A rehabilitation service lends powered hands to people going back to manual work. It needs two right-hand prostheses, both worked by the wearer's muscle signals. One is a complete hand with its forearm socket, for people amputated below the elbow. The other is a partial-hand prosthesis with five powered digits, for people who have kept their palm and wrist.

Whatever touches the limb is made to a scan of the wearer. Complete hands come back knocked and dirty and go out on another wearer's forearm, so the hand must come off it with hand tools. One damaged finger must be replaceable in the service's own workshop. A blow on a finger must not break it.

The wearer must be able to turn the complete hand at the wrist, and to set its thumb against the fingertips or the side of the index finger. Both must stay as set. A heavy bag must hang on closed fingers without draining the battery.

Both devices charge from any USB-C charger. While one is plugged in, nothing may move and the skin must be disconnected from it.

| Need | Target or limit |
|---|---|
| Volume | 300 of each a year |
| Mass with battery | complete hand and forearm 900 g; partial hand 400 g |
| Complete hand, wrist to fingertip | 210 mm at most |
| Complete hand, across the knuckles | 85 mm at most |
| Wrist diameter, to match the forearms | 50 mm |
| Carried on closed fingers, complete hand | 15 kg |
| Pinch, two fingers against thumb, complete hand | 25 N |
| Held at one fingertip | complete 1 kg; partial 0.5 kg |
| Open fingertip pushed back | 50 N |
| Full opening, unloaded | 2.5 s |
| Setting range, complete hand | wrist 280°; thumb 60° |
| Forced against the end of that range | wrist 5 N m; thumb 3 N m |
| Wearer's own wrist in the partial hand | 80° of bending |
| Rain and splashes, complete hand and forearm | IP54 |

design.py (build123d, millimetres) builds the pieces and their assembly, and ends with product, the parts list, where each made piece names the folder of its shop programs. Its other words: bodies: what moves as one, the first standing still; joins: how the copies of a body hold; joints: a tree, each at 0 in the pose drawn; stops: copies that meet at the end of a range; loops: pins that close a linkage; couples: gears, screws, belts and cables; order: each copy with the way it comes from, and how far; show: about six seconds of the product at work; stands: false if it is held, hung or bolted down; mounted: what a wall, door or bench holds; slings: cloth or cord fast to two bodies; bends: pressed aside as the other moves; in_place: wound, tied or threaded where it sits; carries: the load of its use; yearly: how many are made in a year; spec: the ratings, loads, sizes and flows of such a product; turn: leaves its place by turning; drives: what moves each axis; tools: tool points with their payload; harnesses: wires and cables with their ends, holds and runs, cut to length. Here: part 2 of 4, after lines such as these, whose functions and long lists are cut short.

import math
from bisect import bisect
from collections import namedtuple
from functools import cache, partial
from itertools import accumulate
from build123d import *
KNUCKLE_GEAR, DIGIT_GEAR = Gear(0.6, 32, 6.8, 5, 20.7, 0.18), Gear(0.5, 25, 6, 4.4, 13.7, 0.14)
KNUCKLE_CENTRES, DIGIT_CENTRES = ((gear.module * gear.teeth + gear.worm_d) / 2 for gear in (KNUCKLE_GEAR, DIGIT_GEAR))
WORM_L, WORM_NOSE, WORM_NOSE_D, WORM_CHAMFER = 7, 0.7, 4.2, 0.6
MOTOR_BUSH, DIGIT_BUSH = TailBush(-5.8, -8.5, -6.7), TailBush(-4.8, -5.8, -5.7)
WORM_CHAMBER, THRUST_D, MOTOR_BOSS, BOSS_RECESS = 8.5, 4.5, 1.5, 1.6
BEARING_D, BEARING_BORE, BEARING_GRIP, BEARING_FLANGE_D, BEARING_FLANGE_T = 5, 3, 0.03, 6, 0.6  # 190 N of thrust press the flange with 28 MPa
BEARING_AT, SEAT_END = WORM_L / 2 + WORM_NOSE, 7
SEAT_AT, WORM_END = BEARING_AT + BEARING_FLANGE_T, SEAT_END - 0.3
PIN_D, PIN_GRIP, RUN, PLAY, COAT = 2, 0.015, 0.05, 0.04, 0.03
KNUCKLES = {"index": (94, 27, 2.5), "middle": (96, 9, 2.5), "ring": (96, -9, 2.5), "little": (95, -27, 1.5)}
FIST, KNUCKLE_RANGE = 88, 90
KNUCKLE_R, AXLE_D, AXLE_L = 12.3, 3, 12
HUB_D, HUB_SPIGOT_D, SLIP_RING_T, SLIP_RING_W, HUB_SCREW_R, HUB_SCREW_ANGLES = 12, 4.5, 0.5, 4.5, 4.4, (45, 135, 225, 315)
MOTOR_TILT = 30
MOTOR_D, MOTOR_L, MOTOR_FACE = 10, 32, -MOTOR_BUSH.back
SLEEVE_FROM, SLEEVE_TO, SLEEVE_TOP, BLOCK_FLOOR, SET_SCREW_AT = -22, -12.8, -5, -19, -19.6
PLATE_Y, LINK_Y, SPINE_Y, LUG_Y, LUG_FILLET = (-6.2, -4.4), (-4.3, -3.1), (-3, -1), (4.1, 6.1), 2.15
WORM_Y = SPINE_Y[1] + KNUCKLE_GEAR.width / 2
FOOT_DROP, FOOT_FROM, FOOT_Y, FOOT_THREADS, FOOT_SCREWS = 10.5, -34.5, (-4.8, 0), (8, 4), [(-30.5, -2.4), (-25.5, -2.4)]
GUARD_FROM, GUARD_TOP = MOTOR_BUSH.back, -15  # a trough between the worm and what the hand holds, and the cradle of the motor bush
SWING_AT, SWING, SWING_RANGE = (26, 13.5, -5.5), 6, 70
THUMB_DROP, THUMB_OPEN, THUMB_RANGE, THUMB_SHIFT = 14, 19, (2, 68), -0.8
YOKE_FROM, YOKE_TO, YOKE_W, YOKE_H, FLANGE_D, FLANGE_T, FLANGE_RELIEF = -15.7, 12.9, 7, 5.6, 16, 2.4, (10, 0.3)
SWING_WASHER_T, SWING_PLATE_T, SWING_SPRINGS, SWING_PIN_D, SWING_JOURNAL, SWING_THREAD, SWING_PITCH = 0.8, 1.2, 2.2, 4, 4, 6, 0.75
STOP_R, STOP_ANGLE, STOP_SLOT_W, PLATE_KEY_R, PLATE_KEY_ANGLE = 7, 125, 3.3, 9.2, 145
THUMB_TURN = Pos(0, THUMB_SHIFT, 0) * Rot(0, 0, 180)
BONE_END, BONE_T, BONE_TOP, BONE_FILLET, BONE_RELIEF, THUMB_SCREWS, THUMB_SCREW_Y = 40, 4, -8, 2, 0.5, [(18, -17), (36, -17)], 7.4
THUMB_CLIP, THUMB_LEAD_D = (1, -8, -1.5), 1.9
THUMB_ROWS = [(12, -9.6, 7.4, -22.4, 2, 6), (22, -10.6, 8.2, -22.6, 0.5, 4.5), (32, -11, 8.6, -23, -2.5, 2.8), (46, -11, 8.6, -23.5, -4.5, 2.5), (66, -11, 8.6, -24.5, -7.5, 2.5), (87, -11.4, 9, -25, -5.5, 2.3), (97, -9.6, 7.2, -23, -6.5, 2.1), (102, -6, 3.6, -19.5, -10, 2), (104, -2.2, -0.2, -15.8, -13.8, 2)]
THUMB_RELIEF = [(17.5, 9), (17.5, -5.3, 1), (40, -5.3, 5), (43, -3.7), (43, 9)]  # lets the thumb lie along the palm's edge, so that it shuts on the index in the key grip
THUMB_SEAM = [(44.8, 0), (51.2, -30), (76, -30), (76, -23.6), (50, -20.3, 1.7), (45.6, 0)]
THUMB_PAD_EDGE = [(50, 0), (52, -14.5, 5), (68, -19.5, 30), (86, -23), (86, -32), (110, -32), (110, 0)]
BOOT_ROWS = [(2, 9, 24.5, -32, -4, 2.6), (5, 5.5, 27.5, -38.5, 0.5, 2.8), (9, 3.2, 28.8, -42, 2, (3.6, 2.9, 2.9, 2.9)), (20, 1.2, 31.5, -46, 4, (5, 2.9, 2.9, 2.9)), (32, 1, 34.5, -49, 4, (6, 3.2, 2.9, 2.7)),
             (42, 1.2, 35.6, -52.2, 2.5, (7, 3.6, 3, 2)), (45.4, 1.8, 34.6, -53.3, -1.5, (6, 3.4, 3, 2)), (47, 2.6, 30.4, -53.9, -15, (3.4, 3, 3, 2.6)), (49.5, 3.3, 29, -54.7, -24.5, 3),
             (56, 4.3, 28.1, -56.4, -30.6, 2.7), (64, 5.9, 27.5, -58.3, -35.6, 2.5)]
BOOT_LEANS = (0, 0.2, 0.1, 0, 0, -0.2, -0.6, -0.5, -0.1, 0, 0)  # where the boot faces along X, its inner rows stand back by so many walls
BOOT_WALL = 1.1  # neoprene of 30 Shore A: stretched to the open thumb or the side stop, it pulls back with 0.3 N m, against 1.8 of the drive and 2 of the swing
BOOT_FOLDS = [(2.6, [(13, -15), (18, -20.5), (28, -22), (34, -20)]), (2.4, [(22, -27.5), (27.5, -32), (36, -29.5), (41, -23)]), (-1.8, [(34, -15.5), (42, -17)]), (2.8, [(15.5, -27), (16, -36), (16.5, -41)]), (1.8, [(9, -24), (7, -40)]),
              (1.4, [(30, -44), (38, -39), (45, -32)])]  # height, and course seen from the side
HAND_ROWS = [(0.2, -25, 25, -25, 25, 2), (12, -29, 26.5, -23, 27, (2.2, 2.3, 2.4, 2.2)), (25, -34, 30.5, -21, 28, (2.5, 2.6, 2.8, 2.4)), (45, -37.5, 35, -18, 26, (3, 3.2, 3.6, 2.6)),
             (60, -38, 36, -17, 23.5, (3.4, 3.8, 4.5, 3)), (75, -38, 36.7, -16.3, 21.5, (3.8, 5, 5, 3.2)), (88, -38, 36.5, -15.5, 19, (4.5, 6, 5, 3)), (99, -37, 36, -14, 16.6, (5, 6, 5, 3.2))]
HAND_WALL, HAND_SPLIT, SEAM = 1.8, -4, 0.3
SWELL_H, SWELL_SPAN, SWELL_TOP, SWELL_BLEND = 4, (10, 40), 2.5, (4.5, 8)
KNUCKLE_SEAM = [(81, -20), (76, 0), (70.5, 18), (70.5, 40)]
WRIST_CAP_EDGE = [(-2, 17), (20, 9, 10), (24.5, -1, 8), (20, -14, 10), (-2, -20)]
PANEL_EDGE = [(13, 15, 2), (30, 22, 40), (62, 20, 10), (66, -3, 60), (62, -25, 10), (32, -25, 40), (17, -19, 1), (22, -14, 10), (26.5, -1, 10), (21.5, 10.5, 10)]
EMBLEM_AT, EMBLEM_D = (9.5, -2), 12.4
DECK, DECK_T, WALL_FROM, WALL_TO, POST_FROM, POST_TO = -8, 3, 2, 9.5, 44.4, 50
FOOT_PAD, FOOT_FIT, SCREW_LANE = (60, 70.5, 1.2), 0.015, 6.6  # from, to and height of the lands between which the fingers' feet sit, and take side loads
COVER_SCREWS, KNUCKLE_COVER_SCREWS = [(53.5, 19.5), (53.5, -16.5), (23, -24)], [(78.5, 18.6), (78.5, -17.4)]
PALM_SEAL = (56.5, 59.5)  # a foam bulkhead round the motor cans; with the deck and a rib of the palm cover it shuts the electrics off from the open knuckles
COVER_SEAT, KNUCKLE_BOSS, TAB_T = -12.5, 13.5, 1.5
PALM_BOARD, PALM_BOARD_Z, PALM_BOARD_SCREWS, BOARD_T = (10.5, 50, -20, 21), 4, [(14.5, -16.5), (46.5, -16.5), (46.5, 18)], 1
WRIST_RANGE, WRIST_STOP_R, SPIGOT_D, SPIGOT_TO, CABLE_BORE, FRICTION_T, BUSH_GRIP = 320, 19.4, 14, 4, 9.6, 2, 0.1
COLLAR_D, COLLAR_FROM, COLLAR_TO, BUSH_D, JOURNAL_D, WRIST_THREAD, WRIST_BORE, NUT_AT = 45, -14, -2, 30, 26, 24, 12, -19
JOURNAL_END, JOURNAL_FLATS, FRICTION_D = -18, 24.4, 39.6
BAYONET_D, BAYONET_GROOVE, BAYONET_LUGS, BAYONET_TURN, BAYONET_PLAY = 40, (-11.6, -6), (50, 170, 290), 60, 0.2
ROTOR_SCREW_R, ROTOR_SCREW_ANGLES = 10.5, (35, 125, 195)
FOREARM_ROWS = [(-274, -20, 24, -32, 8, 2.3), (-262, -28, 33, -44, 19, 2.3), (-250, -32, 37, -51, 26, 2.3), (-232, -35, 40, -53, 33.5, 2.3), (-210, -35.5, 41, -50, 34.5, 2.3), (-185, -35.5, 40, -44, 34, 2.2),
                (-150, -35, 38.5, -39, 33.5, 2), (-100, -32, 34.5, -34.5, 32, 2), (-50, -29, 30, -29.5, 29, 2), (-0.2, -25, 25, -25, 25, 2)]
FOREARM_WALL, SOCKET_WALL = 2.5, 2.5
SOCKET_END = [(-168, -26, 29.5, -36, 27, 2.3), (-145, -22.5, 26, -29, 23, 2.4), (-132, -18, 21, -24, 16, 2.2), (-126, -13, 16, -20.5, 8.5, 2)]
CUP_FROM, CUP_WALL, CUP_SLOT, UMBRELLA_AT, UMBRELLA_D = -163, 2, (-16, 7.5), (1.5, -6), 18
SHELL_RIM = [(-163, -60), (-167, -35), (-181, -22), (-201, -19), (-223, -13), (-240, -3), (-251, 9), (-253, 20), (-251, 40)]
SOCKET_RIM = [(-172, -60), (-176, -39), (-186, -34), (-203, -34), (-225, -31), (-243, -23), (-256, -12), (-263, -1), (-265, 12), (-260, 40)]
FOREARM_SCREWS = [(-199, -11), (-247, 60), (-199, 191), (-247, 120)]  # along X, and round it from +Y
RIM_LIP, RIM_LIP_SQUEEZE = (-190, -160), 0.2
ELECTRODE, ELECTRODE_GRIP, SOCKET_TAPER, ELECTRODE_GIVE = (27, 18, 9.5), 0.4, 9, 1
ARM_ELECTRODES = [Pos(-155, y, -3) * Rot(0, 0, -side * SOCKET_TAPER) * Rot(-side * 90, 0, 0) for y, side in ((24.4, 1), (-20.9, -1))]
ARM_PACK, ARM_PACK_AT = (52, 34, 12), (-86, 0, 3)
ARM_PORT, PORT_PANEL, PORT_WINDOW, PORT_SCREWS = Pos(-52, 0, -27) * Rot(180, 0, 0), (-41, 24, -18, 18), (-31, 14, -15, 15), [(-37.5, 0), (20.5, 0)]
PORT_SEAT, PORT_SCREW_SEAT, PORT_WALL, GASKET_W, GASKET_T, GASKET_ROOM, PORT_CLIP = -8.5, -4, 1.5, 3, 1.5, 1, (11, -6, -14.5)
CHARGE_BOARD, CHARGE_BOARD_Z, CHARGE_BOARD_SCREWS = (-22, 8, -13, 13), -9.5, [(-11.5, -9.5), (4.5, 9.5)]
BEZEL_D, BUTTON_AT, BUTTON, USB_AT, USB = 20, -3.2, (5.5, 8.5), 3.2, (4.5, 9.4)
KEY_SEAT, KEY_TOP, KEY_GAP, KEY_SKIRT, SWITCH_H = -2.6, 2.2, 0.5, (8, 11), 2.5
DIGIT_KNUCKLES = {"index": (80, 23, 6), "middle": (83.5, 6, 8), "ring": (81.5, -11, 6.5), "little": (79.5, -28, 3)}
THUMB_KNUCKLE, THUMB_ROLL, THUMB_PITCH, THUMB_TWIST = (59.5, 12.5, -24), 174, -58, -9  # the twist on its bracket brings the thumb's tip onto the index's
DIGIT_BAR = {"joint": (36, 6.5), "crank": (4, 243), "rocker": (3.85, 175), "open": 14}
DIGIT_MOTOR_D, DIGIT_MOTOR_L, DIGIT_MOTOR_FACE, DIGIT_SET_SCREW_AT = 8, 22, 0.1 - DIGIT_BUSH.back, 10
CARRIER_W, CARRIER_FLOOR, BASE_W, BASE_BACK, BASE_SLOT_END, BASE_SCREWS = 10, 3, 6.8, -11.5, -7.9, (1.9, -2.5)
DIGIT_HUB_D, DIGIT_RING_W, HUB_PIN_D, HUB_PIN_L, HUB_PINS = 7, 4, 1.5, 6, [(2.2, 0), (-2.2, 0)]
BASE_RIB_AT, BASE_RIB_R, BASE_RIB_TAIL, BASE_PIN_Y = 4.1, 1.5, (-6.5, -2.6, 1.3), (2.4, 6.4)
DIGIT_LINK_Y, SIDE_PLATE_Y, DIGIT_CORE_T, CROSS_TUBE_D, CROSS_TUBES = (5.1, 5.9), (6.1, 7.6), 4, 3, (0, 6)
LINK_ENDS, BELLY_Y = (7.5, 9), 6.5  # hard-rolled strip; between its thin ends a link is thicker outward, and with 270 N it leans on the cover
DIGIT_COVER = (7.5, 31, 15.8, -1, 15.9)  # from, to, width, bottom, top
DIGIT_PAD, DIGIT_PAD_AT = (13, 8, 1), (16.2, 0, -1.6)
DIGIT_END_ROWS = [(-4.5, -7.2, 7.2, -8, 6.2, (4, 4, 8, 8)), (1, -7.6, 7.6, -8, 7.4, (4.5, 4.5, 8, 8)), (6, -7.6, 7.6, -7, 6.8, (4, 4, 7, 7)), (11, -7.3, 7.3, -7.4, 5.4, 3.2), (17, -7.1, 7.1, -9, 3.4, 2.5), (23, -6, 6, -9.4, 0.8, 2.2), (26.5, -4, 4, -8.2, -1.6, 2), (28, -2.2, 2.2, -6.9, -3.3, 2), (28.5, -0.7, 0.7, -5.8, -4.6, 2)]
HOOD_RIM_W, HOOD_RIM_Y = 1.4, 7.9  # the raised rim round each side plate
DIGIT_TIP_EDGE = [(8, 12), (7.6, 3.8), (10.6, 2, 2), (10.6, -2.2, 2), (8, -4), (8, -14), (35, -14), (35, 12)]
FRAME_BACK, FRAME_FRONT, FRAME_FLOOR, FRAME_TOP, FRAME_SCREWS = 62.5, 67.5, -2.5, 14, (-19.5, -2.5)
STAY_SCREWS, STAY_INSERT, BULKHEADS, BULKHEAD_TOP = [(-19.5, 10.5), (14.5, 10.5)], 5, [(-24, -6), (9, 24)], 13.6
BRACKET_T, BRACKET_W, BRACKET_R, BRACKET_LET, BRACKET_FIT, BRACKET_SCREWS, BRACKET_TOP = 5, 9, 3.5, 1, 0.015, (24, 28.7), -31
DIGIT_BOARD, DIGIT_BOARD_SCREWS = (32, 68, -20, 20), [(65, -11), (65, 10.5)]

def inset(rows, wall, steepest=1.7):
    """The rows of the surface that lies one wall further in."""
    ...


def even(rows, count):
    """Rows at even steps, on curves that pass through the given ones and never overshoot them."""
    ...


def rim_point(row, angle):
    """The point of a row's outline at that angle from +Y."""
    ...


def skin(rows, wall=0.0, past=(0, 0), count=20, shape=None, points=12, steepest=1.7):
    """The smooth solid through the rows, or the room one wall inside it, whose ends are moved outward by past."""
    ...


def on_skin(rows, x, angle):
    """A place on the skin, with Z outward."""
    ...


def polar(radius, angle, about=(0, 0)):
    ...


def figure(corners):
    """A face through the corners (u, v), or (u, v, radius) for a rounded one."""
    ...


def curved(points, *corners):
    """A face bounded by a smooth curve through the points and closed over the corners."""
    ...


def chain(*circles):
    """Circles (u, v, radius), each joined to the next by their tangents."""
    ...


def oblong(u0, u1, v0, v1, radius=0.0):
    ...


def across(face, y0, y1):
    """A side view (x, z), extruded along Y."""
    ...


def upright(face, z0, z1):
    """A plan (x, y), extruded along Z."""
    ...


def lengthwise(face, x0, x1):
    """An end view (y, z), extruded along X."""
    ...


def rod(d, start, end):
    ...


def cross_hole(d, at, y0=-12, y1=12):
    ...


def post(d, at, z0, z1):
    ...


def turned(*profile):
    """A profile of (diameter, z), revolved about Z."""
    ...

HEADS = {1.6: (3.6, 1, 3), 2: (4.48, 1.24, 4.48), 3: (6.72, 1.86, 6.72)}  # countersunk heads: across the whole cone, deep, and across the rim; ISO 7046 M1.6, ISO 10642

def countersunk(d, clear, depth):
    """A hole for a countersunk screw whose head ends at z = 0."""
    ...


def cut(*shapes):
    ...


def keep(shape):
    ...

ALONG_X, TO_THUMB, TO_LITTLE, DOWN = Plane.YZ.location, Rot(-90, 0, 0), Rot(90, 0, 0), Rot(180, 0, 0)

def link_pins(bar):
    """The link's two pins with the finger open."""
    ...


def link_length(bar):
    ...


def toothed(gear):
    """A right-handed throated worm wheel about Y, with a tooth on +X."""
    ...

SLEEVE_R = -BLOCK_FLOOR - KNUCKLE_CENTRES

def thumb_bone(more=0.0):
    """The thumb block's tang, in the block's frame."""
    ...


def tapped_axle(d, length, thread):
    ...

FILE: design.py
def make_swing_washer():
    """The stop pin in its notch keeps the rear one from turning; the front one is bonded to the swing plate."""
    with BuildPart() as washer:
        with BuildSketch():
            Circle(FLANGE_D / 2)
            Circle(SWING_PIN_D / 2 + 0.1, mode=Mode.SUBTRACT)
            add(chain(*[(*polar(r, STOP_ANGLE), STOP_SLOT_W / 2) for r in (STOP_R, FLANGE_D)]), mode=Mode.SUBTRACT)
        extrude(amount=SWING_WASHER_T)
    return washer.part


def make_swing_plate():
    """It spreads the springs' force over the front washer; a pin in its ear keeps it from turning."""
    ear = polar(PLATE_KEY_R, PLATE_KEY_ANGLE)
    with BuildPart() as plate:
        add(upright(chain((0, 0, FLANGE_D / 2), (*ear, 2.2)), 0, SWING_PLATE_T))
        cut(post(SWING_PIN_D + 0.1, (0, 0), -1, 3), post(PIN_D + 0.1, ear, -1, 3))
    return plate.part


SWING_FACE = SWING_AT[0] + YOKE_TO
SWING_SEAT = SWING_FACE + SWING_WASHER_T + SWING_PLATE_T + SWING_SPRINGS
SWING_SCREW_END, SWING_KEY = POST_TO + 0.5, (3, 3)
SWING_SCREW = [(SWING_PIN_D - 0.6, SWING_FACE - SWING_JOURNAL), (SWING_PIN_D, SWING_FACE - SWING_JOURNAL + 0.3), (SWING_PIN_D, SWING_SEAT), (SWING_THREAD - 0.6, SWING_SEAT), (SWING_THREAD, SWING_SEAT + 0.3), (SWING_THREAD, SWING_SCREW_END)]


def make_swing_screw():
    """Its nose is the yoke's front journal."""
    return socket_head([(0, SWING_SCREW[0][1]), *SWING_SCREW, (0, SWING_SCREW_END)], SWING_KEY[0], SWING_SCREW_END, SWING_KEY[1])


THUMB_RIB_Y = (-4.2, 1.8)


def thumb_skin():
    return skin(THUMB_ROWS, count=28)


def thumb_rib(start=47):
    return across(figure([(start, -12.2), (96, -12.2, 2), (96, -18), (79, -22), (start, -22)]), *THUMB_RIB_Y)


def make_thumb_shell():
    y, z, tail = THUMB_SHIFT - WORM_Y, -KNUCKLE_CENTRES, MOTOR_FACE + MOTOR_L
    plate, lug, sleeve = THUMB_SHIFT - PLATE_Y[0] + 0.1, THUMB_SHIFT - LUG_Y[1] - 0.1, y - SLEEVE_R - 0.1
    with BuildPart() as shell:
        add(thumb_skin())
        cut(across(figure(THUMB_PAD_EDGE), -14, 14), across(oblong(0, -SLEEVE_TO, -30, 9), -14, 14))
        cut(across(figure(THUMB_RELIEF), -14, 14))
        cut(across(figure(THUMB_SEAM), -14, 14) - skin(THUMB_ROWS[:6], 0.5, count=20))
        add(thumb_rib(), clean=False)
        cut(lengthwise(figure([(plate, BLOCK_FLOOR - 0.1), (plate, 0.1), (lug, 0.1), (lug, SLEEVE_TOP + 0.1), (sleeve, SLEEVE_TOP + 0.1), (sleeve, BLOCK_FLOOR - 0.1, 5)]), 10, 17.6))
        cut(lengthwise(figure([(plate, BLOCK_FLOOR - 0.1), (plate, SLEEVE_TOP + 0.1), (sleeve, SLEEVE_TOP + 0.1), (sleeve, BLOCK_FLOOR - 0.1, 5)]), 17, 22.1))
        cut(across(figure([(-SLEEVE_TO - 1, -1), (1.7 - SLEEVE_TO, -1), (-SLEEVE_TO - 1, 1.7)]), lug, plate))  # clear of the block's milled corner
        cut(THUMB_TURN * thumb_bone(0.1), rod(MOTOR_D + 1, (20, y, z), (tail + 1.5, y, z)), across(oblong(tail, tail + 7.5, -21.2, -10, 3), y - 3.5, y + 3.5))
        cut(across(oblong(10, tail + 4, -21.4, -17), y - 1.8, y + 1.8))  # way of the motor's leads
        add(Pos(THUMB_CLIP) * (upright(oblong(-2, 12, -2, 1), -1.5, 1.5) - post(THUMB_LEAD_D, (0, 0), -2, 2) - upright(oblong(-3, 0, -0.35, 0.35), -2, 2) - upright(oblong(-3, 0.5, 0, 2), -2, 2)), clean=False)  # clip that holds them to the block
        for x, height in THUMB_SCREWS:
            place = Pos(x, THUMB_SCREW_Y, height) * TO_THUMB
            cut(place * countersunk(2, 2.2, 3), place * post(4.58, (0, 0), 1, 6))
    return shell.part


def make_thumb_pad():
    with BuildPart() as pad:
        add(thumb_skin())
        keep(across(figure(THUMB_PAD_EDGE), -14, 14))
        cut(thumb_rib())
    return pad.part


# ---- Black chassis and wrist

SWING_AXIS = SWING_AT[1:]
SWING_STOP, PLATE_KEY = polar(STOP_R, STOP_ANGLE, SWING_AXIS), polar(PLATE_KEY_R, PLATE_KEY_ANGLE, SWING_AXIS)
DECK_Y, DECK_END = (-33.2, 28.4), 73
DECK_EDGE = [(WALL_FROM, -19), (WALL_TO, -19), (21, -27, 4), (44, -28, 8), (FOOT_PAD[0], DECK_Y[0]), (DECK_END, DECK_Y[0], 2), (DECK_END, DECK_Y[1], 2), (FOOT_PAD[0], DECK_Y[1]),
             (55, 23, 6), (POST_TO, 21.5), (POST_FROM, 21.5), (POST_FROM, 2, 2.7), (WALL_TO, 2, 2.7), (WALL_TO, 20.4), (WALL_FROM, 20.4)]
ROTOR_SCREWS = [polar(ROTOR_SCREW_R, angle) for angle in ROTOR_SCREW_ANGLES]


def along(d, at, x0, x1):
    return rod(d, (x0, *at), (x1, *at))


def make_chassis():
    floor = DECK - DECK_T
    with BuildPart() as chassis:
        with BuildSketch(Plane.XY.offset(floor)):
            add(figure(DECK_EDGE))
            add(oblong(42, 54, -11, -3, 3), mode=Mode.SUBTRACT)
        extrude(amount=DECK_T)
        add(lengthwise(figure([(-19, DECK), (20.4, DECK), (20.4, 2), (12, 13), (-10, 13), (-19, PALM_BOARD_Z)]), WALL_FROM, WALL_TO))
        add(upright(oblong(POST_FROM, POST_TO, 3.5, 21.5), DECK, 2))
        add(upright(oblong(*FOOT_PAD[:2], *DECK_Y), DECK, DECK + FOOT_PAD[2]))
        add(upright(oblong(PALM_BOARD_SCREWS[0][0], PALM_BOARD_SCREWS[1][0], -19, -14), DECK, -2))  # rib: 15 kg on the palm bend the deck to 130 MPa
        add([post(d, at, DECK, PALM_BOARD_Z) for d, at in zip((5, 4), PALM_BOARD_SCREWS[1:])])
        add(upright(figure([(WALL_FROM, -19), (17, -19, 2.4), (17, -14, 2.4), (WALL_TO, -14, 2.7), (WALL_TO, -10), (WALL_FROM, -10)]), DECK, PALM_BOARD_Z)
            - Pos(WALL_TO, *ROTOR_SCREWS[2]) * ALONG_X * turned((0, 0), (HEADS[3][0], 0), (HEADS[3][0] + 4, 2), (0, 2)))
        cut(*[upright(oblong(x + FOOT_FROM - 2.2, 80, y + FOOT_Y[0] - FOOT_FIT, y + FOOT_Y[1] + FOOT_FIT, 2.1), z - FOOT_DROP, 0) for x, y, z in KNUCKLES.values()])
        cut(upright(oblong(POST_TO, 80, SWING_AXIS[0] - SCREW_LANE / 2, SWING_AXIS[0] + SCREW_LANE / 2, 2.6), SWING_AXIS[1] - SCREW_LANE / 2, 0))
        cut(along(WRIST_BORE, (0, 0), 0, WALL_TO + 1), along(SPIGOT_D, (0, 0), 0, SPIGOT_TO + 1), *[Pos(WALL_TO, *at) * ALONG_X * countersunk(3, 3.2, 9) for at in ROTOR_SCREWS])
        cut(along(SWING_PIN_D, SWING_AXIS, 0, WALL_TO + 1), along(AXLE_D, SWING_STOP, 0, WALL_TO + 1), along(SWING_THREAD, SWING_AXIS, POST_FROM - 1, POST_TO + 2), along(PIN_D, PLATE_KEY, POST_FROM - 1, POST_TO + 1))
        cut(*[post(2, at, PALM_BOARD_Z - 5.5, PALM_BOARD_Z) for at in PALM_BOARD_SCREWS], *[post(2.2, at, floor, DECK) for at in COVER_SCREWS])
        cut(*[Pos(x + dx, y + dy, floor) * DOWN * countersunk(2, 2.2, 4) for x, y, z in KNUCKLES.values() for dx, dy in FOOT_SCREWS])
    return chassis.part.clean()


# The turned wrist pieces lie about Z, which is the arm's X.
SEAL_AT, SEAL_ROOT, ROTOR_END = -9.5, 23.6, -23.5
ROTOR_PROFILE = [(SPIGOT_D - 0.63, SPIGOT_TO), (SPIGOT_D - 0.03, SPIGOT_TO - 0.3), (SPIGOT_D - 0.03, WALL_FROM), (44, WALL_FROM), (44, -1), (JOURNAL_D - 0.08, -1), (JOURNAL_D - 0.08, SEAL_AT + 1), (SEAL_ROOT, SEAL_AT + 1), (SEAL_ROOT, SEAL_AT - 1),
                 (JOURNAL_D - 0.08, SEAL_AT - 1), (JOURNAL_D - 0.08, JOURNAL_END), (22.6, JOURNAL_END), (22.6, JOURNAL_END - 1.5), (WRIST_THREAD, JOURNAL_END - 1.5), (WRIST_THREAD, ROTOR_END - 0.4), (WRIST_THREAD - 1.2, ROTOR_END - 1)]
ROTOR_HOLLOW = (18, -8)
STOP_GROOVE_W, STOP_GROOVE_DEPTH = 3.5, 2.5
STOP_GROOVE_HALF = WRIST_RANGE / 2 - math.degrees((STOP_GROOVE_W - AXLE_D - PIN_GRIP) / 2 / WRIST_STOP_R)


def make_wrist_rotor():
    with BuildPart() as rotor:
        add(turned((WRIST_BORE, SPIGOT_TO), *ROTOR_PROFILE, (ROTOR_HOLLOW[0], ROTOR_END - 1), ROTOR_HOLLOW, (WRIST_BORE, ROTOR_HOLLOW[1])))
        cut(*[post(3, at, WALL_FROM - 7, WALL_FROM) for at in ROTOR_SCREWS], post(AXLE_D, (0, WRIST_STOP_R), -2, 3))
        cut(*[upright(oblong(side * JOURNAL_FLATS / 2, side * 15, -9, 9), JOURNAL_END, COLLAR_FROM + 0.5) for side in (1, -1)])
    return rotor.part


def chord(angle, more=0.0):
    """What lies beyond one of the bayonet's flats."""
    return Rot(0, 0, angle) * oblong(BAYONET_D / 2 + more, COLLAR_D / 2 + 0.5, -12, 12)


def make_wrist_collar():
    rear, front = BAYONET_GROOVE
    with BuildPart() as collar:
        add(turned((BUSH_D, COLLAR_FROM), (COLLAR_D - 1, COLLAR_FROM), (COLLAR_D, COLLAR_FROM + 0.5), (COLLAR_D, rear), (BAYONET_D, rear), (BAYONET_D, front), (COLLAR_D, front), (COLLAR_D, COLLAR_TO), (BUSH_D + 1, COLLAR_TO), (BUSH_D, COLLAR_TO - 0.5)))
        with BuildSketch(Plane.XY.offset(COLLAR_TO)):
            SlotArc(Edge.make_three_point_arc(*[polar(WRIST_STOP_R, 90 + k * STOP_GROOVE_HALF) for k in (-1, 0, 1)]), STOP_GROOVE_W)
        extrude(amount=-STOP_GROOVE_DEPTH, mode=Mode.SUBTRACT)
        cut(*[upright(chord(angle + BAYONET_TURN), COLLAR_FROM, rear) for angle in BAYONET_LUGS])
        cut(*[rod(2, (0, 0, (rear + front) / 2), (*polar(COLLAR_D / 2, angle), (rear + front) / 2)) for angle in BAYONET_LUGS[1:]])
    return collar.part


def make_wrist_bush():
    seat, bore = BUSH_D + BUSH_GRIP, JOURNAL_D + BUSH_GRIP  # the bore closes to size as the bush is pressed in
    with BuildPart() as bush:
        add(turned((bore, COLLAR_FROM + 0.5), (seat - 1, COLLAR_FROM + 0.5), (seat, COLLAR_FROM + 1), (seat, COLLAR_TO), (35, COLLAR_TO), (35, -1), (bore + 1, -1), (bore, -2)))
    return bush.part


GROMMET_D, GROMMET_FROM, PLUG_D, PLUG_T, TRUNK_D = WRIST_BORE - 0.1, ROTOR_HOLLOW[1] - 1, 10.4, 3, 2.7
GROMMET_PROFILE = [(GROMMET_D, WALL_TO), (GROMMET_D, SPIGOT_TO + 0.9), (SPIGOT_D - 0.2, SPIGOT_TO + 0.9), (SPIGOT_D - 0.2, SPIGOT_TO), (GROMMET_D, SPIGOT_TO), (GROMMET_D, GROMMET_FROM)]


def make_cable_bush():
    """It lines the wrist's bore where the trunk twists; its collar is shut in between rotor and chassis."""
    with BuildPart() as bush:
        add(turned(*GROMMET_PROFILE, (PLUG_D, GROMMET_FROM), (PLUG_D, GROMMET_FROM + PLUG_T), (CABLE_BORE, GROMMET_FROM + PLUG_T), (CABLE_BORE, WALL_TO - 1), (CABLE_BORE + 1, WALL_TO)))
    return bush.part


def make_trunk_grommet():
    """A slit rubber disc in the cable bush: it grips the trunk, so that no twist reaches the palm board's plug"""
    with BuildPart() as grommet:
        with BuildSketch():
            Circle(PLUG_D / 2 + 0.2)
            Circle(TRUNK_D / 2, mode=Mode.SUBTRACT)
            add(oblong(0, PLUG_D, -0.2, 0.2), mode=Mode.SUBTRACT)
        extrude(amount=PLUG_T)
    return grommet.part


def ring(outside, bore, thick):
    with BuildPart() as washer:
        with BuildSketch():
            Circle(outside / 2)
            Circle(bore / 2, mode=Mode.SUBTRACT)
        extrude(amount=thick)
    return washer.part


def make_friction_washer():
    """The rotor's flats turn it, so it rubs on the collar and not on the spring."""
    with BuildPart() as washer:
        add(post(FRICTION_D, (0, 0), 0, FRICTION_T))
        with BuildSketch():
            Circle(JOURNAL_D / 2 + 0.15)
            Rectangle(JOURNAL_FLATS + 0.1, FRICTION_D, mode=Mode.INTERSECT)
        extrude(amount=FRICTION_T, mode=Mode.SUBTRACT)
    return washer.part


NUT_HOLES, NUT_LOCK = [polar(14.75, angle) for angle in (0, 180)], NUT_AT - 2.5


def make_wrist_nut():
    with BuildPart() as nut:
        add(turned((WRIST_THREAD, ROTOR_END - 0.5), (33, ROTOR_END - 0.5), (34, ROTOR_END), (34, NUT_AT), (WRIST_THREAD, NUT_AT)))
        cut(*[post(2.5, at, ROTOR_END - 1, NUT_AT) for at in NUT_HOLES])  # for a pin spanner
        cut(cross_hole(2, (0, NUT_LOCK), 0, 20))
    return nut.part


# ---- Blue digit, about its knuckle axis Y

CARRIER_DRIVE = Plane((0, 0, DIGIT_CENTRES), (0, 0, -1), (-1, 0, 0)).location
MOTOR_SHOULDER, LEAD_WINDOW, CARRIER_END, LUG_R, FORK_R = DIGIT_MOTOR_FACE + DIGIT_MOTOR_L - 1, 18, 28.5, 2.5, 2.55
CARRIER_SLOT, CAP_THREAD, CAP_PITCH, CAP_HOLES = (-5.8, 6.8), 9, 0.5, [(0, 2.8), (0, -2.8)]
CAP_PROFILE = [(WORM_NOSE_D + 0.3, BEARING_AT), (WORM_NOSE_D + 0.3, SEAT_AT), (CAP_THREAD - 0.6, SEAT_AT), (CAP_THREAD, SEAT_AT + 0.3), (CAP_THREAD, SEAT_END)]


DIGIT_HUB_END, DIGIT_WHEEL_BORE = DIGIT_GEAR.width / 2, DIGIT_HUB_D + 2 * SLIP_RING_T
DIGIT_HUB_PROFILE = [(DIGIT_HUB_D - 0.4, DIGIT_HUB_END), (DIGIT_HUB_D, DIGIT_HUB_END - 0.2), (DIGIT_HUB_D, -DIGIT_HUB_END)]


def make_digit_wheel():
    with BuildPart() as wheel:
        add(toothed(DIGIT_GEAR))
        cut(cross_hole(DIGIT_WHEEL_BORE, (0, 0)))
    return wheel.part


def make_digit_hub():
    """About Z, from the middle of its wheel."""
    with BuildPart() as hub:
        add(turned((PIN_D, DIGIT_HUB_END), *DIGIT_HUB_PROFILE, (PIN_D, -DIGIT_HUB_END)))
        cut(*[post(HUB_PIN_D, at, -DIGIT_HUB_END, DIGIT_HUB_END) for at in HUB_PINS])
    return hub.part


def make_digit_base():
    pin, top = link_pins(DIGIT_BAR)[0], DIGIT_CENTRES - CARRIER_W / 2  # the open digit's carrier lands on the top
    with BuildPart() as base:
        with BuildSketch(Plane.XZ):
            add(figure([(BASE_BACK, -4.7), (-4.5, -4.7, 2), (-2, -6.1, 2), (4, -2.5, 3), (4, top, 3.8), (BASE_BACK, top)]))
        extrude(amount=BASE_W / 2, both=True)
        with BuildSketch(Plane.XZ):
            add(chain((*polar(BASE_RIB_AT, DIGIT_BAR["crank"][1]), BASE_RIB_R), BASE_RIB_TAIL))
        extrude(amount=CARRIER_W / 2, both=True)
        cut(upright(oblong(BASE_SLOT_END, 8, -DIGIT_GEAR.width / 2 - 0.025, DIGIT_GEAR.width / 2 + 0.025, 1.35), -9, 9), cross_hole(PIN_D, (0, 0)), cross_hole(PIN_D, pin))
        cut(*[along(2, (0, z), BASE_BACK, -7) for z in BASE_SCREWS], *[cross_hole(HUB_PIN_D, at) for at in HUB_PINS])
    return base.part


def make_digit_carrier():
    (jx, jz), z, half = DIGIT_BAR["joint"], DIGIT_CENTRES, CARRIER_W / 2
    chin = polar(BASE_RIB_AT + 1, DIGIT_BAR["crank"][1] + KNUCKLE_RANGE + math.degrees(math.asin(BASE_RIB_R / BASE_RIB_AT)))  # shut, the lugs land on the base's ribs
    with BuildPart() as carrier:
        with BuildSketch(Plane.XZ):
            add(figure([(-SEAT_END, z - half), (-LUG_R, z - half, 1.6), (-LUG_R, 0), (0, 0), (*chin, 0.5), (chin[0], CARRIER_FLOOR, 1.6), (CARRIER_END - 3, CARRIER_FLOOR), (CARRIER_END, jz - FORK_R), (jx, jz - FORK_R), (jx, jz - 0.2), (CARRIER_END, jz - 0.2, 2), (CARRIER_END, z + half, 1), (-SEAT_END, z + half)]))
            Circle(LUG_R)
            with Locations((jx, jz)):
                Circle(FORK_R)
            with Locations(polar(FORK_R + 1.5, 164, (jx, jz))):
                Circle(1.55, mode=Mode.SUBTRACT)
        extrude(amount=half, both=True)
        cut(along(DIGIT_MOTOR_D, (0, z), -9, MOTOR_SHOULDER + 0.4), along(DIGIT_MOTOR_D - 0.2, (0, z), 0, DIGIT_MOTOR_FACE + DIGIT_MOTOR_L))
        cut(along(WORM_CHAMBER, (0, z), -9, -DIGIT_BUSH.back), along(CAP_THREAD, (0, z), -9, -WORM_L / 2))  # the chamber's shoulder takes the grip's thrust
        cut(upright(oblong(*CARRIER_SLOT, -BASE_W / 2 - 0.05, BASE_W / 2 + 0.05, 1.6), -4, z - 2), upright(oblong(CARRIER_END, 45, -DIGIT_CORE_T / 2 - 0.1, DIGIT_CORE_T / 2 + 0.1, 1.6), 0, 16))
        cut(across(oblong(LEAD_WINDOW, MOTOR_SHOULDER + 0.9, z - 1.7, z + 1.7, 1.6), -half, half))  # way of the motor's leads
        cut(cross_hole(PIN_D + RUN + COAT, (0, 0)), cross_hole(CROSS_TUBE_D, (jx, jz)), post(2, (DIGIT_SET_SCREW_AT, 0), 0, z))
    return carrier.part.clean()


def make_bearing_cap():
    """The worm's bronze bearing: screwed in until it touches, eased a twelfth of a turn for the end play, and set with thread locker. Its thrust spreads the carrier's wall with 40 MPa at most."""
    with BuildPart() as cap:
        add(turned((BEARING_BORE, BEARING_AT), *CAP_PROFILE, (BEARING_BORE, SEAT_END)))
        cut(*[post(1, at, BEARING_AT, SEAT_END) for at in CAP_HOLES])  # for a pin spanner
    return cap.part


def link_strip(side):
    """From its inner face at y = 0; side is 1 or -1, the way outward."""
    length, thin, thick = link_length(DIGIT_BAR), DIGIT_LINK_Y[1] - DIGIT_LINK_Y[0], BELLY_Y - DIGIT_LINK_Y[0]
    with BuildPart() as link:
        add(across(chain((0, 0, 2), (8, 0.6, 1.3), (length - 3.2, 1, 1.3), (length, 0, 1.95)), *sorted((0, side * thick))))
        cut(*[across(oblong(*span, -3, 4), side * thin, side * 2) for span in ((-3, LINK_ENDS[0]), (length - LINK_ENDS[1], length + 3))])
        cut(cross_hole(PIN_D + RUN, (0, 0)), cross_hole(PIN_D, (length, 0)))
    return link.part


def make_digit_link():
    return link_strip(1)


def make_mirrored_link():
    return link_strip(-1)


TANG, TANG_L, TANG_R = Pos(CROSS_TUBES[1], 0, 0) * Rot(0, 14, 0), 14.5, 3.2


def digit_tang(more=0.0):
    return TANG * across(chain((0, 0, TANG_R + more), (TANG_L, 0, 1.8 + more)), -DIGIT_CORE_T / 2 - more, DIGIT_CORE_T / 2 + more)


def make_digit_core():
    with BuildPart() as core:
        add(across(figure([(-6.4, -3.2, 3), (6, -3.2), (6, 3), (3.4, 6.6, 2), (-6.4, 6.6, 5.5)]), -DIGIT_CORE_T / 2, DIGIT_CORE_T / 2))
        add(digit_tang())
        cut(*[cross_hole(CROSS_TUBE_D, (x, 0)) for x in CROSS_TUBES], cross_hole(PIN_D + RUN + COAT, polar(*DIGIT_BAR["rocker"])))
    return core.part


def make_cross_tube():
    return tapped_axle(CROSS_TUBE_D - PLAY - COAT, 2 * SIDE_PLATE_Y[0], 1.6)


def teardrop(more=0.0):
    return chain((-2.6, 0, 3.8 + more), (CROSS_TUBES[1], 0, 2.5 + more))


def make_side_plate():
    with BuildPart() as plate:
        add(across(teardrop(), *SIDE_PLATE_Y))
        cut(*[Pos(x, SIDE_PLATE_Y[1], 0) * TO_THUMB * countersunk(1.6, 1.7, 2) for x in CROSS_TUBES])
    return plate.part


def make_digit_cover():
    start, end, width, bottom, top = DIGIT_COVER
    half, lane, roof = width / 2, BELLY_Y + 0.45, DIGIT_CENTRES + CARRIER_W / 2 + 0.1
    with BuildPart() as cover:
        add(lengthwise(figure([(-half, bottom, 2.2), (half, bottom, 2.2), (half, top, 4.2), (-half, top, 4.2)]), start, end + 1))
        cut(across(figure([(22.5, bottom - 1), (28, 4.5, 2), (28.4, 10, 2), (end, 12.6, 2), (end, top + 1), (end + 2, top + 1), (end + 2, bottom - 1)]), -9, 9))
        fillet([edge for edge in cover.edges() if edge.bounding_box().max.X < start + 1 or edge.bounding_box().min.X > start + 1], 0.7)
        cut(lengthwise(figure([(-lane, 0.3), (lane, 0.3), (lane, 12.6), (5.1, 12.6), (5.1, roof), (-5.1, roof), (-5.1, 12.6), (-lane, 12.6)]), 0, 40))
        cut(*[across(figure([(5, -3), (15, 0.5), (5, 0.5)]), side * 4.8, side * lane) for side in (1, -1)])
        cut(lengthwise(oblong(-5.8, 5.8, CARRIER_FLOOR, roof + 0.5, 1.5), start - 1, start + 2.6))  # it slides on over the lacing that ties the lead
        cut(Pos(DIGIT_PAD_AT) * upright(oblong(-6.6, 6.6, -4.1, 4.1, 2), 0, DIGIT_PAD[2]))
    return cover.part


def make_digit_pad():
    with BuildPart() as pad:
        with BuildSketch():
            RectangleRounded(*DIGIT_PAD[:2], 2)
        extrude(amount=DIGIT_PAD[2])
    return pad.part


def make_digit_hood():
    with BuildPart() as hood:
        add(across(teardrop(HOOD_RIM_W), -HOOD_RIM_Y, HOOD_RIM_Y))
        fillet(hood.edges().filter_by(Axis.Y, reverse=True), HOOD_RIM_W / 2)
        cut(along(30, (0, 0), -9, DIGIT_END_ROWS[0][0] + 0.2))
        add(skin(DIGIT_END_ROWS, count=22), clean=False)
        cut(across(figure(DIGIT_TIP_EDGE), -9, 9), across(figure([(-9, 3.4), (-2.6, 3.4), (-2.6, -6, 1.4), (6.5, -6), (6.5, -9), (-9, -9)]), -9, 9))
        cut(across(figure([(-9, 4.1), (2, 3.6, 1), (6.4, -5.6), (6.4, -9.5), (-9, -9.5)]), -SIDE_PLATE_Y[0] - 0.05, SIDE_PLATE_Y[0] + 0.05))
        cut(*[across(teardrop(0.15), side * SIDE_PLATE_Y[0], side * 9) for side in (1, -1)])
        cut(across(figure([(-9, -3.3), (6.1, -3.3), (6.1, 3.1), (3.6, 6.6), (3.6, 9), (-9, 9)]), -DIGIT_CORE_T / 2 - 0.1, DIGIT_CORE_T / 2 + 0.1), digit_tang(0.1), cross_hole(CROSS_TUBE_D + 0.1, (CROSS_TUBES[1], 0)))
    return hood.part


def make_digit_tip():
    with BuildPart() as tip:
        add(TANG.inverse() * skin(DIGIT_END_ROWS, count=22))
        keep(TANG.inverse() * across(figure(DIGIT_TIP_EDGE), -9, 9))
        cut(TANG.inverse() * digit_tang())
    return tip.part


THUMB_MOUNT = Pos(THUMB_KNUCKLE) * Rot(THUMB_ROLL, 0, 0)
BRACKET_FACE = FRAME_BACK + BRACKET_LET - THUMB_KNUCKLE[0]
BRACKET_HOLES = [tuple((THUMB_MOUNT * Pos(0, 0, -drop)).position)[1:] for drop in BRACKET_SCREWS]
FRAME_EDGE = [(-32, FRAME_FLOOR, 1), (21, FRAME_FLOOR, 3), (27, 1, 1), (27, FRAME_TOP, 3), (-24, FRAME_TOP, 3), (-32, 8, 2)]
BASE_GRIP = 4.5

def bracket_channel():
    half, corner = BRACKET_W / 2 + BRACKET_FIT, 1.6
    return oblong(-half, half, BRACKET_TOP - corner, -18, corner)


def make_digit_frame():
    with BuildPart() as frame:
        add(lengthwise(figure(FRAME_EDGE), FRAME_BACK, FRAME_FRONT))
        for x, y, z in DIGIT_KNUCKLES.values():
            add(lengthwise(oblong(y - 3.5, y + 3.5, z - 4.7, z + 4, 1), FRAME_FRONT, x + BASE_BACK))
            for dz in BASE_SCREWS:
                cut(along(2.2, (y, z + dz), FRAME_BACK, x), along(4, (y, z + dz), FRAME_BACK, x + BASE_BACK - BASE_GRIP))
        cut(THUMB_MOUNT * lengthwise(bracket_channel(), 0, BRACKET_FACE))
        cut(*[along(2.7, at, FRAME_BACK, FRAME_FRONT) for at in BRACKET_HOLES + STAY_SCREWS], *[post(2, at, FRAME_TOP - 5, FRAME_TOP) for at in DIGIT_BOARD_SCREWS])
        cut(*[post(3, ((FRAME_BACK + FRAME_FRONT) / 2, y), FRAME_FLOOR, FRAME_FLOOR + 7.5) for y in FRAME_SCREWS])
    return frame.part.clean()


def strip_places(path, thick):
    """Places along a bent strip that starts at the origin along +u: lengths, and (inner radius, angle) for bends toward +v."""
    here = Location()
    for step in path:
        if isinstance(step, tuple):
            centre = Pos(0, step[0] + thick if step[1] > 0 else -step[0])
            spots = [here * centre * Rot(0, 0, step[1] * k / 2) * centre.inverse() for k in range(3)]
        else:
            spots = [here, here * Pos(step, 0)]
        yield spots
        here = spots[-1]


def strip(path, thick):
    """The edge view of that strip."""
    edges = [Edge.make_line((0, 0), (0, thick))]
    for spots in strip_places(path, thick):
        for v in (0, thick):
            points = [(spot * Pos(0, v)).position for spot in spots]
            edges.append(Edge.make_three_point_arc(*points) if len(points) == 3 else Edge.make_line(*points))
    return Face(Wire([*edges, Edge.make_line(spots[-1].position, points[-1])]))


BRACKET_SEAT = Rot(0, THUMB_PITCH, 0) * Rot(THUMB_TWIST, 0, 0)


def make_thumb_bracket():
    """A post in the frame's channel, and a slanted foot for the thumb's base."""
    cos, sin = polar(1, -THUMB_PITCH)
    sides = ((BRACKET_FACE, BASE_BACK), (BRACKET_FACE - BRACKET_T, BASE_BACK - BASE_GRIP))
    front, back = ([(face, BRACKET_TOP), (face, (seat - face * cos) / sin, BRACKET_R), (seat * cos - BRACKET_W / 2 * sin, seat * sin + BRACKET_W / 2 * cos)] for face, seat in sides)
    with BuildPart() as bracket:
        with BuildSketch(Plane.XZ):
            add(figure([*front, *back[::-1]]))
        extrude(amount=BRACKET_W / 2, both=True)
        cut(*[along(2.5, (0, -drop), -9, 9) for drop in BRACKET_SCREWS], *[BRACKET_SEAT * along(2.2, (0, z), BASE_BACK - BASE_GRIP, 0) for z in BASE_SCREWS])
    return bracket.part


# ---- Black skin

# A rim nut's barrel is drawn up against the shell, which leaves the silicone squeezed by a sixth; its screw ends inside it, clear of the skin
NUT_FLANGE, NUT_D, NUT_LENGTHS, NUT_SQUEEZE, THICK_RIM, RIM_SCREW_LENGTHS = (8, 1), 4.2, (2.5, 4), 0.4, 6, (5, 6, 8)


def depth_to(rows, place):
    """How far below the place the skin of these rows lies."""
    fine, depth = even(rows, 600), 0.0
    stations = [r[0] for r in fine]
    while True:
        p = (place * Pos(0, 0, -depth)).position
        row = fine[bisect(stations, p.X)]
        out = p - Vector(p.X, (row[1] + row[2]) / 2, row[-1])
        if (rim_point(row, math.degrees(math.atan2(out.Z, out.Y)) % 360) - p).dot(out) > 0:
            return depth
        depth += 0.05


def rim_spots(places, rows, wall):
    """Each rim screw's place, and the depth of its nut's flange."""
    return [(place, depth_to(inset(rows, wall), place) - NUT_SQUEEZE) for place in places]


def rim_holes(spots):
    for place, depth in spots:
        cut(place * post(5.6, (0, 0), -depth, -1))
        add(place * post(5.6, (0, 0), NUT_LENGTHS[depth > THICK_RIM] - depth, -1), clean=False)
        cut(place * countersunk(3, 3.2, depth))


def port_holes():
    """Openings for the key and the USB-C plug."""
    return [upright(oblong(x - w / 2, x + w / 2, -h / 2, h / 2, r), -6, 6) for x, w, h, r in ((BUTTON_AT, BUTTON[0] + 0.6, BUTTON[1] + 0.6, BUTTON[0] / 2 + 0.1), (USB_AT, *USB, 1.3))]


def board_bosses(top):
    return [post(5.5, at, CHARGE_BOARD_Z + BOARD_T, top) for at in CHARGE_BOARD_SCREWS]


def insert_hole(place):
    return place * post(3, (0, 0), -4.6, 0.01)


def electrode_window():
    """The silicone is stretched round the electrode, and seals it."""
    x, y = (size / 2 - ELECTRODE_GRIP for size in ELECTRODE[:2])
    return upright(oblong(-x, x, -y, y, 3 - ELECTRODE_GRIP), -6, ELECTRODE[2])


def electrode_rest(gap=0.4):
    """A pad of the shell behind the electrode, so that the skin can't push it out of its window"""
    return upright(oblong(-7, 7, -3, 3, 2), ELECTRODE[2] + gap, 24)


def elbow_trim(rim):
    return across(curved(rim, (-300, 40), (-300, -60)), -60, 60)


def port_outline(size, more=0.0):
    return oblong(size[0] - more, size[1] + more, size[2] - more, size[3] + more, 3 + more)


def cable_clip(side, back):
    """A jaw about X that the trunk is pressed into from below."""
    return upright(oblong(-1.5, 1.5, -side, side), -2, back) - along(TRUNK_D, (0, 0), -3, 3) - upright(oblong(-3, 3, -0.45, 0.45), -3, 0)


@cache
def forearm_skin(wall=0.0):
    return skin(FOREARM_ROWS, wall, past=(wall / 5, wall / 5), count=24)


BAYONET_SCREWS = [Rot(angle - 90, 0, 0) * Pos(sum(BAYONET_GROOVE) / 2, 0, 24.6) for angle in BAYONET_LUGS[1:]]
CUP_END = SOCKET_END[-1][0] + 3
UMBRELLA = Pos(CUP_END, *UMBRELLA_AT) * ALONG_X


def socket_cup():
    """With its webs to the shell; the electrodes slide in along its two slots."""
    webs = [across(oblong(CUP_FROM, CUP_END - 1, -60, 60), 0.5, 0.5 + CUP_WALL), *(upright(oblong(CUP_FROM, CUP_END - 14, -60, 60), z, z + CUP_WALL) for z in (CUP_SLOT[0] - CUP_WALL - 0.5, CUP_SLOT[1] + 0.5))]
    cup = skin(SOCKET_END, -CUP_WALL - 0.1, past=(0, CUP_END - SOCKET_END[-1][0]), count=8) & along(120, (0, 0), CUP_FROM, 0)
    return (cup - upright(oblong(CUP_FROM - 1, CUP_END - 12, -60, 60), *CUP_SLOT)).fuse(*webs) - skin(SOCKET_ROWS, -0.1, count=24)


def make_forearm_shell():
    x, y, z = ARM_PACK_AT
    ledge = PORT_SEAT - GASKET_ROOM
    with BuildPart() as shell:
        add(forearm_skin())
        frame = upright(port_outline(PORT_PANEL, 2), ledge - 2, 20).fuse(*[post(6, at, PORT_SEAT - 5.6, 0) for at in PORT_SCREWS])
        room = forearm_skin(FOREARM_WALL) - along(70, (0, 0), COLLAR_FROM - 2, 5) - across(oblong(x - 20, x + 20, z + ARM_PACK[2] / 2, z + ARM_PACK[2] / 2 + 1.5), -50, 50) - ARM_PORT * frame - socket_cup()
        seat = along(COLLAR_D + 2 * BAYONET_PLAY, (0, 0), COLLAR_FROM, 5) + along(COLLAR_D - 4, (0, 0), -20, 0)
        lugs = [lengthwise(chord(angle, 0.1), BAYONET_GROOVE[0] + 0.1, BAYONET_GROOVE[1] - 0.1) for angle in BAYONET_LUGS]
        lip = across(oblong(*RIM_LIP, -60, CUP_SLOT[0] - 1), -60, 60) - skin(SOCKET_ROWS, RIM_LIP_SQUEEZE, count=24)
        cut(room.cut(lip, *[place * electrode_rest(ELECTRODE_GIVE) for place in ARM_ELECTRODES]), elbow_trim(SHELL_RIM), seat.cut(*lugs))
        cut(*[ARM_PORT * upright(face, floor, 20) for face, floor in ((port_outline(PORT_PANEL, 0.2), PORT_SEAT), (port_outline(PORT_WINDOW, GASKET_W + 0.1), ledge), (port_outline(PORT_WINDOW), ledge - 3))])
        cut(*[insert_hole(ARM_PORT * Pos(*at, PORT_SEAT)) for at in PORT_SCREWS], *[place * countersunk(2, 2.2, 6) for place in BAYONET_SCREWS], UMBRELLA * countersunk(3, 3.2, 6))
        rim_holes(FOREARM_RIMS)
    return shell.part


def make_port_panel():
    inside = (*board_bosses(9), post(BEZEL_D + 2 * PORT_WALL, (0, 0), KEY_SEAT, 9))
    with BuildPart() as panel:
        add(ARM_PORT * upright(port_outline(PORT_PANEL), PORT_SEAT, 20))
        cut((ARM_PORT * upright(port_outline(PORT_WINDOW), PORT_SEAT - 1, 20).cut(*inside)) & forearm_skin(PORT_WALL))
        add(ARM_PORT * Pos(PORT_CLIP) * Rot(0, 0, 90) * cable_clip(2.6, 16), clean=False)
        keep(forearm_skin())
        cut(*[ARM_PORT * hole for hole in (*port_holes(), post(BEZEL_D, (0, 0), 0, 9))], *[insert_hole(ARM_PORT * Pos(*at, CHARGE_BOARD_Z + BOARD_T) * DOWN) for at in CHARGE_BOARD_SCREWS])
        cut(*[ARM_PORT * post(d, at, floor, 20) for at in PORT_SCREWS for d, floor in ((2.3, PORT_SEAT), (4.4, PORT_SCREW_SEAT))])
    return panel.part


def make_port_gasket():
    """Closed-cell foam, squeezed by a third."""
    with BuildPart() as gasket:
        with BuildSketch():
            add(port_outline(PORT_WINDOW, GASKET_W))
            add(port_outline(PORT_WINDOW), mode=Mode.SUBTRACT)
        extrude(amount=GASKET_T)
    return gasket.part


SOCKET_ROWS = [*inset(FOREARM_ROWS, FOREARM_WALL + 0.1)[:6], *SOCKET_END]
FOREARM_RIMS = rim_spots([on_skin(FOREARM_ROWS, *at) for at in FOREARM_SCREWS], SOCKET_ROWS, SOCKET_WALL)


def make_socket(fuller=0.0):
    with BuildPart() as socket:
        add(skin(SOCKET_ROWS, -fuller, count=24))
        cut(skin(SOCKET_ROWS, SOCKET_WALL + fuller, past=(0.5, -SOCKET_WALL), count=24), elbow_trim(SOCKET_RIM))
        cut(*[place * electrode_window() for place in ARM_ELECTRODES], *[place * post(NUT_D, (0, 0), -9, 0) for place in (*(place for place, depth in FOREARM_RIMS), UMBRELLA)])
    return socket.part


@cache
def hand_skin(wall=0.0):
    return skin(HAND_ROWS, wall, past=(wall / 4, wall / 4), count=16)


def hand_shell(outside):
    return outside - hand_skin(HAND_WALL) - upright(figure([(5.2, 6.4, 1.5), (20, 3, 10), (44.2, 3.4, 3), (44.2, 37), (22, 37), (5.2, 24, 4)]), -40, HAND_SPLIT + 0.5)


def behind_seam(shift):
    return across(figure([*[(x + shift, z) for x, z in KNUCKLE_SEAM], (-5, 40), (-5, -20)]), -50, 50)


def band(corners, width):
    """A narrow strip inside a figure's edge."""
    face = figure(corners)
    return Face(face.outer_wire(), [face.outer_wire().offset_2d(-width)])


def motor_cans(more):
    return [Pos(at) * Rot(0, MOTOR_TILT, 0) * along(MOTOR_D + more, (WORM_Y, -KNUCKLE_CENTRES), -MOTOR_FACE - MOTOR_L - 1, SLEEVE_FROM) for at in KNUCKLES.values()]


def thumb_swell(p, out):
    """The skin rises in a blend to the lip over the thumb's boot."""
    (start, end), (x_run, z_run) = SWELL_SPAN, SWELL_BLEND
    away = math.hypot(max(start - p.X, p.X - end, 0) / x_run, max(p.Z - SWELL_TOP, 0) / z_run)
    return p + Vector(0, SWELL_H * math.exp(-(away**2)) * (p.Y > 0), 0)


def make_back_cover():
    with BuildPart() as cover:
        add(hand_shell(skin(HAND_ROWS, count=36, shape=thumb_swell, points=26)))
        keep(behind_seam(0) & upright(oblong(-9, 110, -60, 60), HAND_SPLIT, 50))
        cut(upright(figure(WRIST_CAP_EDGE), 8, 40) - hand_skin(0.7), upright(band(PANEL_EDGE, 0.7), 10, 40) - hand_skin(0.7))
        cut((boot_skin(-0.1, False) & upright(oblong(0, 60, 0, 50), -20, HAND_SPLIT + 1)) - hand_skin(0.1))
        tabs = [across(figure([(x - 14, KNUCKLE_BOSS - TAB_T), (x + 2.5, KNUCKLE_BOSS - TAB_T), (x + 2.5, KNUCKLE_BOSS), (x - 9, KNUCKLE_BOSS), (x - 9, 40), (x - 14, 40)]), y - 2.5, y + 2.5) for x, y in KNUCKLE_COVER_SCREWS]
        add([boss & hand_skin(1.2) for boss in (*tabs, *(post(5.5, at, DECK, 40) for at in COVER_SCREWS))], clean=False)
        cut(*[post(2.3, at, 0, KNUCKLE_BOSS) for at in KNUCKLE_COVER_SCREWS], motor_cans(0.6)[0])
        cut(*[insert_hole(Pos(*at, DECK) * DOWN) for at in COVER_SCREWS])
    return cover.part


def make_wrist_badge():
    with BuildPart() as badge:
        add(upright(Face(figure(WRIST_CAP_EDGE).outer_wire().offset_2d(-0.25)), 8, 40))
        keep(hand_skin(-0.6))
        cut(hand_skin(0.6), (post(EMBLEM_D, EMBLEM_AT, 10, 40) - post(EMBLEM_D - 1.4, EMBLEM_AT, 10, 40)) - hand_skin(-0.25))
    return badge.part


def knuckle_ridges(p, out):
    """Three valleys run forward between the knuckles."""
    depth = 2.2 * min(max((p.X - 72) / 17, 0), 1) * min(max((p.Z - 6) / 6, 0), 1)
    return p - Vector(0, 0, depth * sum(math.exp(-(((p.Y - y) / 3.4) ** 2)) for y in (17.5, 0, -17.5)))


def make_knuckle_cover():
    rows = [r for r in even(HAND_ROWS, 16) if r[0] > 62]
    front = [corner for x, y, z in KNUCKLES.values() for corner in ((x - 4.5, y + 9), (x - 3, y + 5.5, 3), (x - 0.5, y - 6.5, 2.5))]
    with BuildPart() as cover:
        add(skin(rows, count=8, shape=knuckle_ridges, points=44))
        cut(behind_seam(SEAM), skin(rows, HAND_WALL, past=(1, 0), count=8, shape=knuckle_ridges, points=44) & across(figure([(50, -30), (110, -30), (110, 11), (86, 11), (86, 30), (50, 30)]), -50, 50))
        keep(upright(figure([(60, 45), (89.5, 45), *front, (90.5, -36), (90.5, -45), (60, -45)]), HAND_SPLIT, 40))
        cut(*[cross_hole(2 * KNUCKLE_R + 1, (x, z), y - (20 if y < -20 else 8.1), y + (20 if y > 20 else 8.1)) for x, y, z in KNUCKLES.values()])
        add([post(5.5, at, KNUCKLE_BOSS, 40) & hand_skin(1.5) for at in KNUCKLE_COVER_SCREWS], clean=False)
        cut(*[insert_hole(Pos(*at, KNUCKLE_BOSS) * DOWN) for at in KNUCKLE_COVER_SCREWS])
    return cover.part


def foot_wells(radius):
    """A key reaches each finger's screws through these, so a finger is changed with thumb and palm cover in place"""
    return [Pos(x, y, 0) * upright(chain(*[(*at, radius) for at in FOOT_SCREWS]), -30, DECK - DECK_T) for x, y, z in KNUCKLES.values()]


def make_palm_cover():
    with BuildPart() as cover:
        add(hand_shell(hand_skin()))
        keep(upright(oblong(-9, 82, -60, 60), -40, HAND_SPLIT))
        add([post(7, at, -30, DECK - DECK_T) & hand_skin(1.2) for at in COVER_SCREWS], clean=False)
        add([boss & hand_skin(1.2) for boss in (*foot_wells(3.4), upright(oblong(PALM_SEAL[0], PALM_SEAL[1] - 1, -50, 50), -30, DECK - DECK_T))], clean=False)
        cut(*foot_wells(2.4))
        cut(*[Pos(at) * Rot(0, MOTOR_TILT, 0) * across(oblong(x, 9, BLOCK_FLOOR - 0.3, 0), PLATE_Y[0] - 0.3, y + 0.3) for at in KNUCKLES.values() for x, y in ((SLEEVE_TO, WORM_Y), (GUARD_FROM - 0.3, LUG_Y[1]))])
        cut(upright(Face(figure(DECK_EDGE).outer_wire().offset_2d(0.3)), DECK - DECK_T, 0))
        cut(*[Pos(at) * turned((0, -40), (4.4, -40), (4.4, COVER_SEAT), (2.3, COVER_SEAT), (2.3, -9), (0, -9)) for at in COVER_SCREWS])
    return cover.part


def make_palm_seal():
    """Closed-cell foam, cut 0.3 to 0.5 full all round; it lies in the hand's end view."""
    top, floor, lane = DECK - 0.3, DECK - DECK_T - 0.3, [SWING_AXIS[0] + side * SCREW_LANE / 2 for side in (-1, 1)]
    with BuildPart() as seal:
        with BuildSketch():
            add(figure([(-32.2, floor), (-32.2, top), (lane[0], top), (lane[0], top - 0.8), (lane[1], top - 0.8), (lane[1], top), (26, top), (26, floor), (29, floor), (33.8, -5, 6), (34.7, 4, 20), (33.8, 13, 8), (29, 19.2, 6), (19, 21.8, 20), (0, 22.4, 100),
                        (-20, 22, 20), (-31, 19.6, 6), (-36, 13, 8), (-36.7, 2, 20), (-36, -7.5, 5), (-33.4, floor)]))
            with Locations(*[(y + WORM_Y, z + (x - sum(PALM_SEAL) / 2) * math.tan(math.radians(MOTOR_TILT)) - KNUCKLE_CENTRES / math.cos(math.radians(MOTOR_TILT))) for x, y, z in KNUCKLES.values()]):
                SlotOverall(MOTOR_D + 1.2, MOTOR_D - 0.6, rotation=90, mode=Mode.SUBTRACT)
        extrude(amount=PALM_SEAL[1] - PALM_SEAL[0])
    return seal.part


def boot_folds(p, out, wall):
    """Wrinkles that spread from the thumb's root; inside, a ridge is narrower and a valley wider."""
    x, y, z = p + out * wall
    away = lambda course: min(math.hypot(x - u - (s - u) * k / 8, z - v - (t - v) * k / 8) for (u, v), (s, t) in zip(course, course[1:]) for k in range(9))
    return p + out * min(max((y - 8) / 10, 0), 1) * sum(height * math.exp(-((away(course) / (2.8 - math.copysign(0.25 * wall, height))) ** 2)) for height, course in BOOT_FOLDS)


@cache
def boot_skin(wall, folds=True):
    rows = [(row[0] + lean * max(wall, 0), *row[1:]) for row, lean in zip(BOOT_ROWS, BOOT_LEANS)]
    return skin(rows, wall, past=(-wall, wall / 2), count=48, shape=folds and partial(boot_folds, wall=wall), points=26, steepest=3)


def make_thumb_boot():
    with BuildPart() as boot:
        add(boot_skin(0))
        cut(boot_skin(BOOT_WALL), hand_skin(), upright(oblong(-9, 110, -60, 60), HAND_SPLIT + 1, 20))
    return boot.part
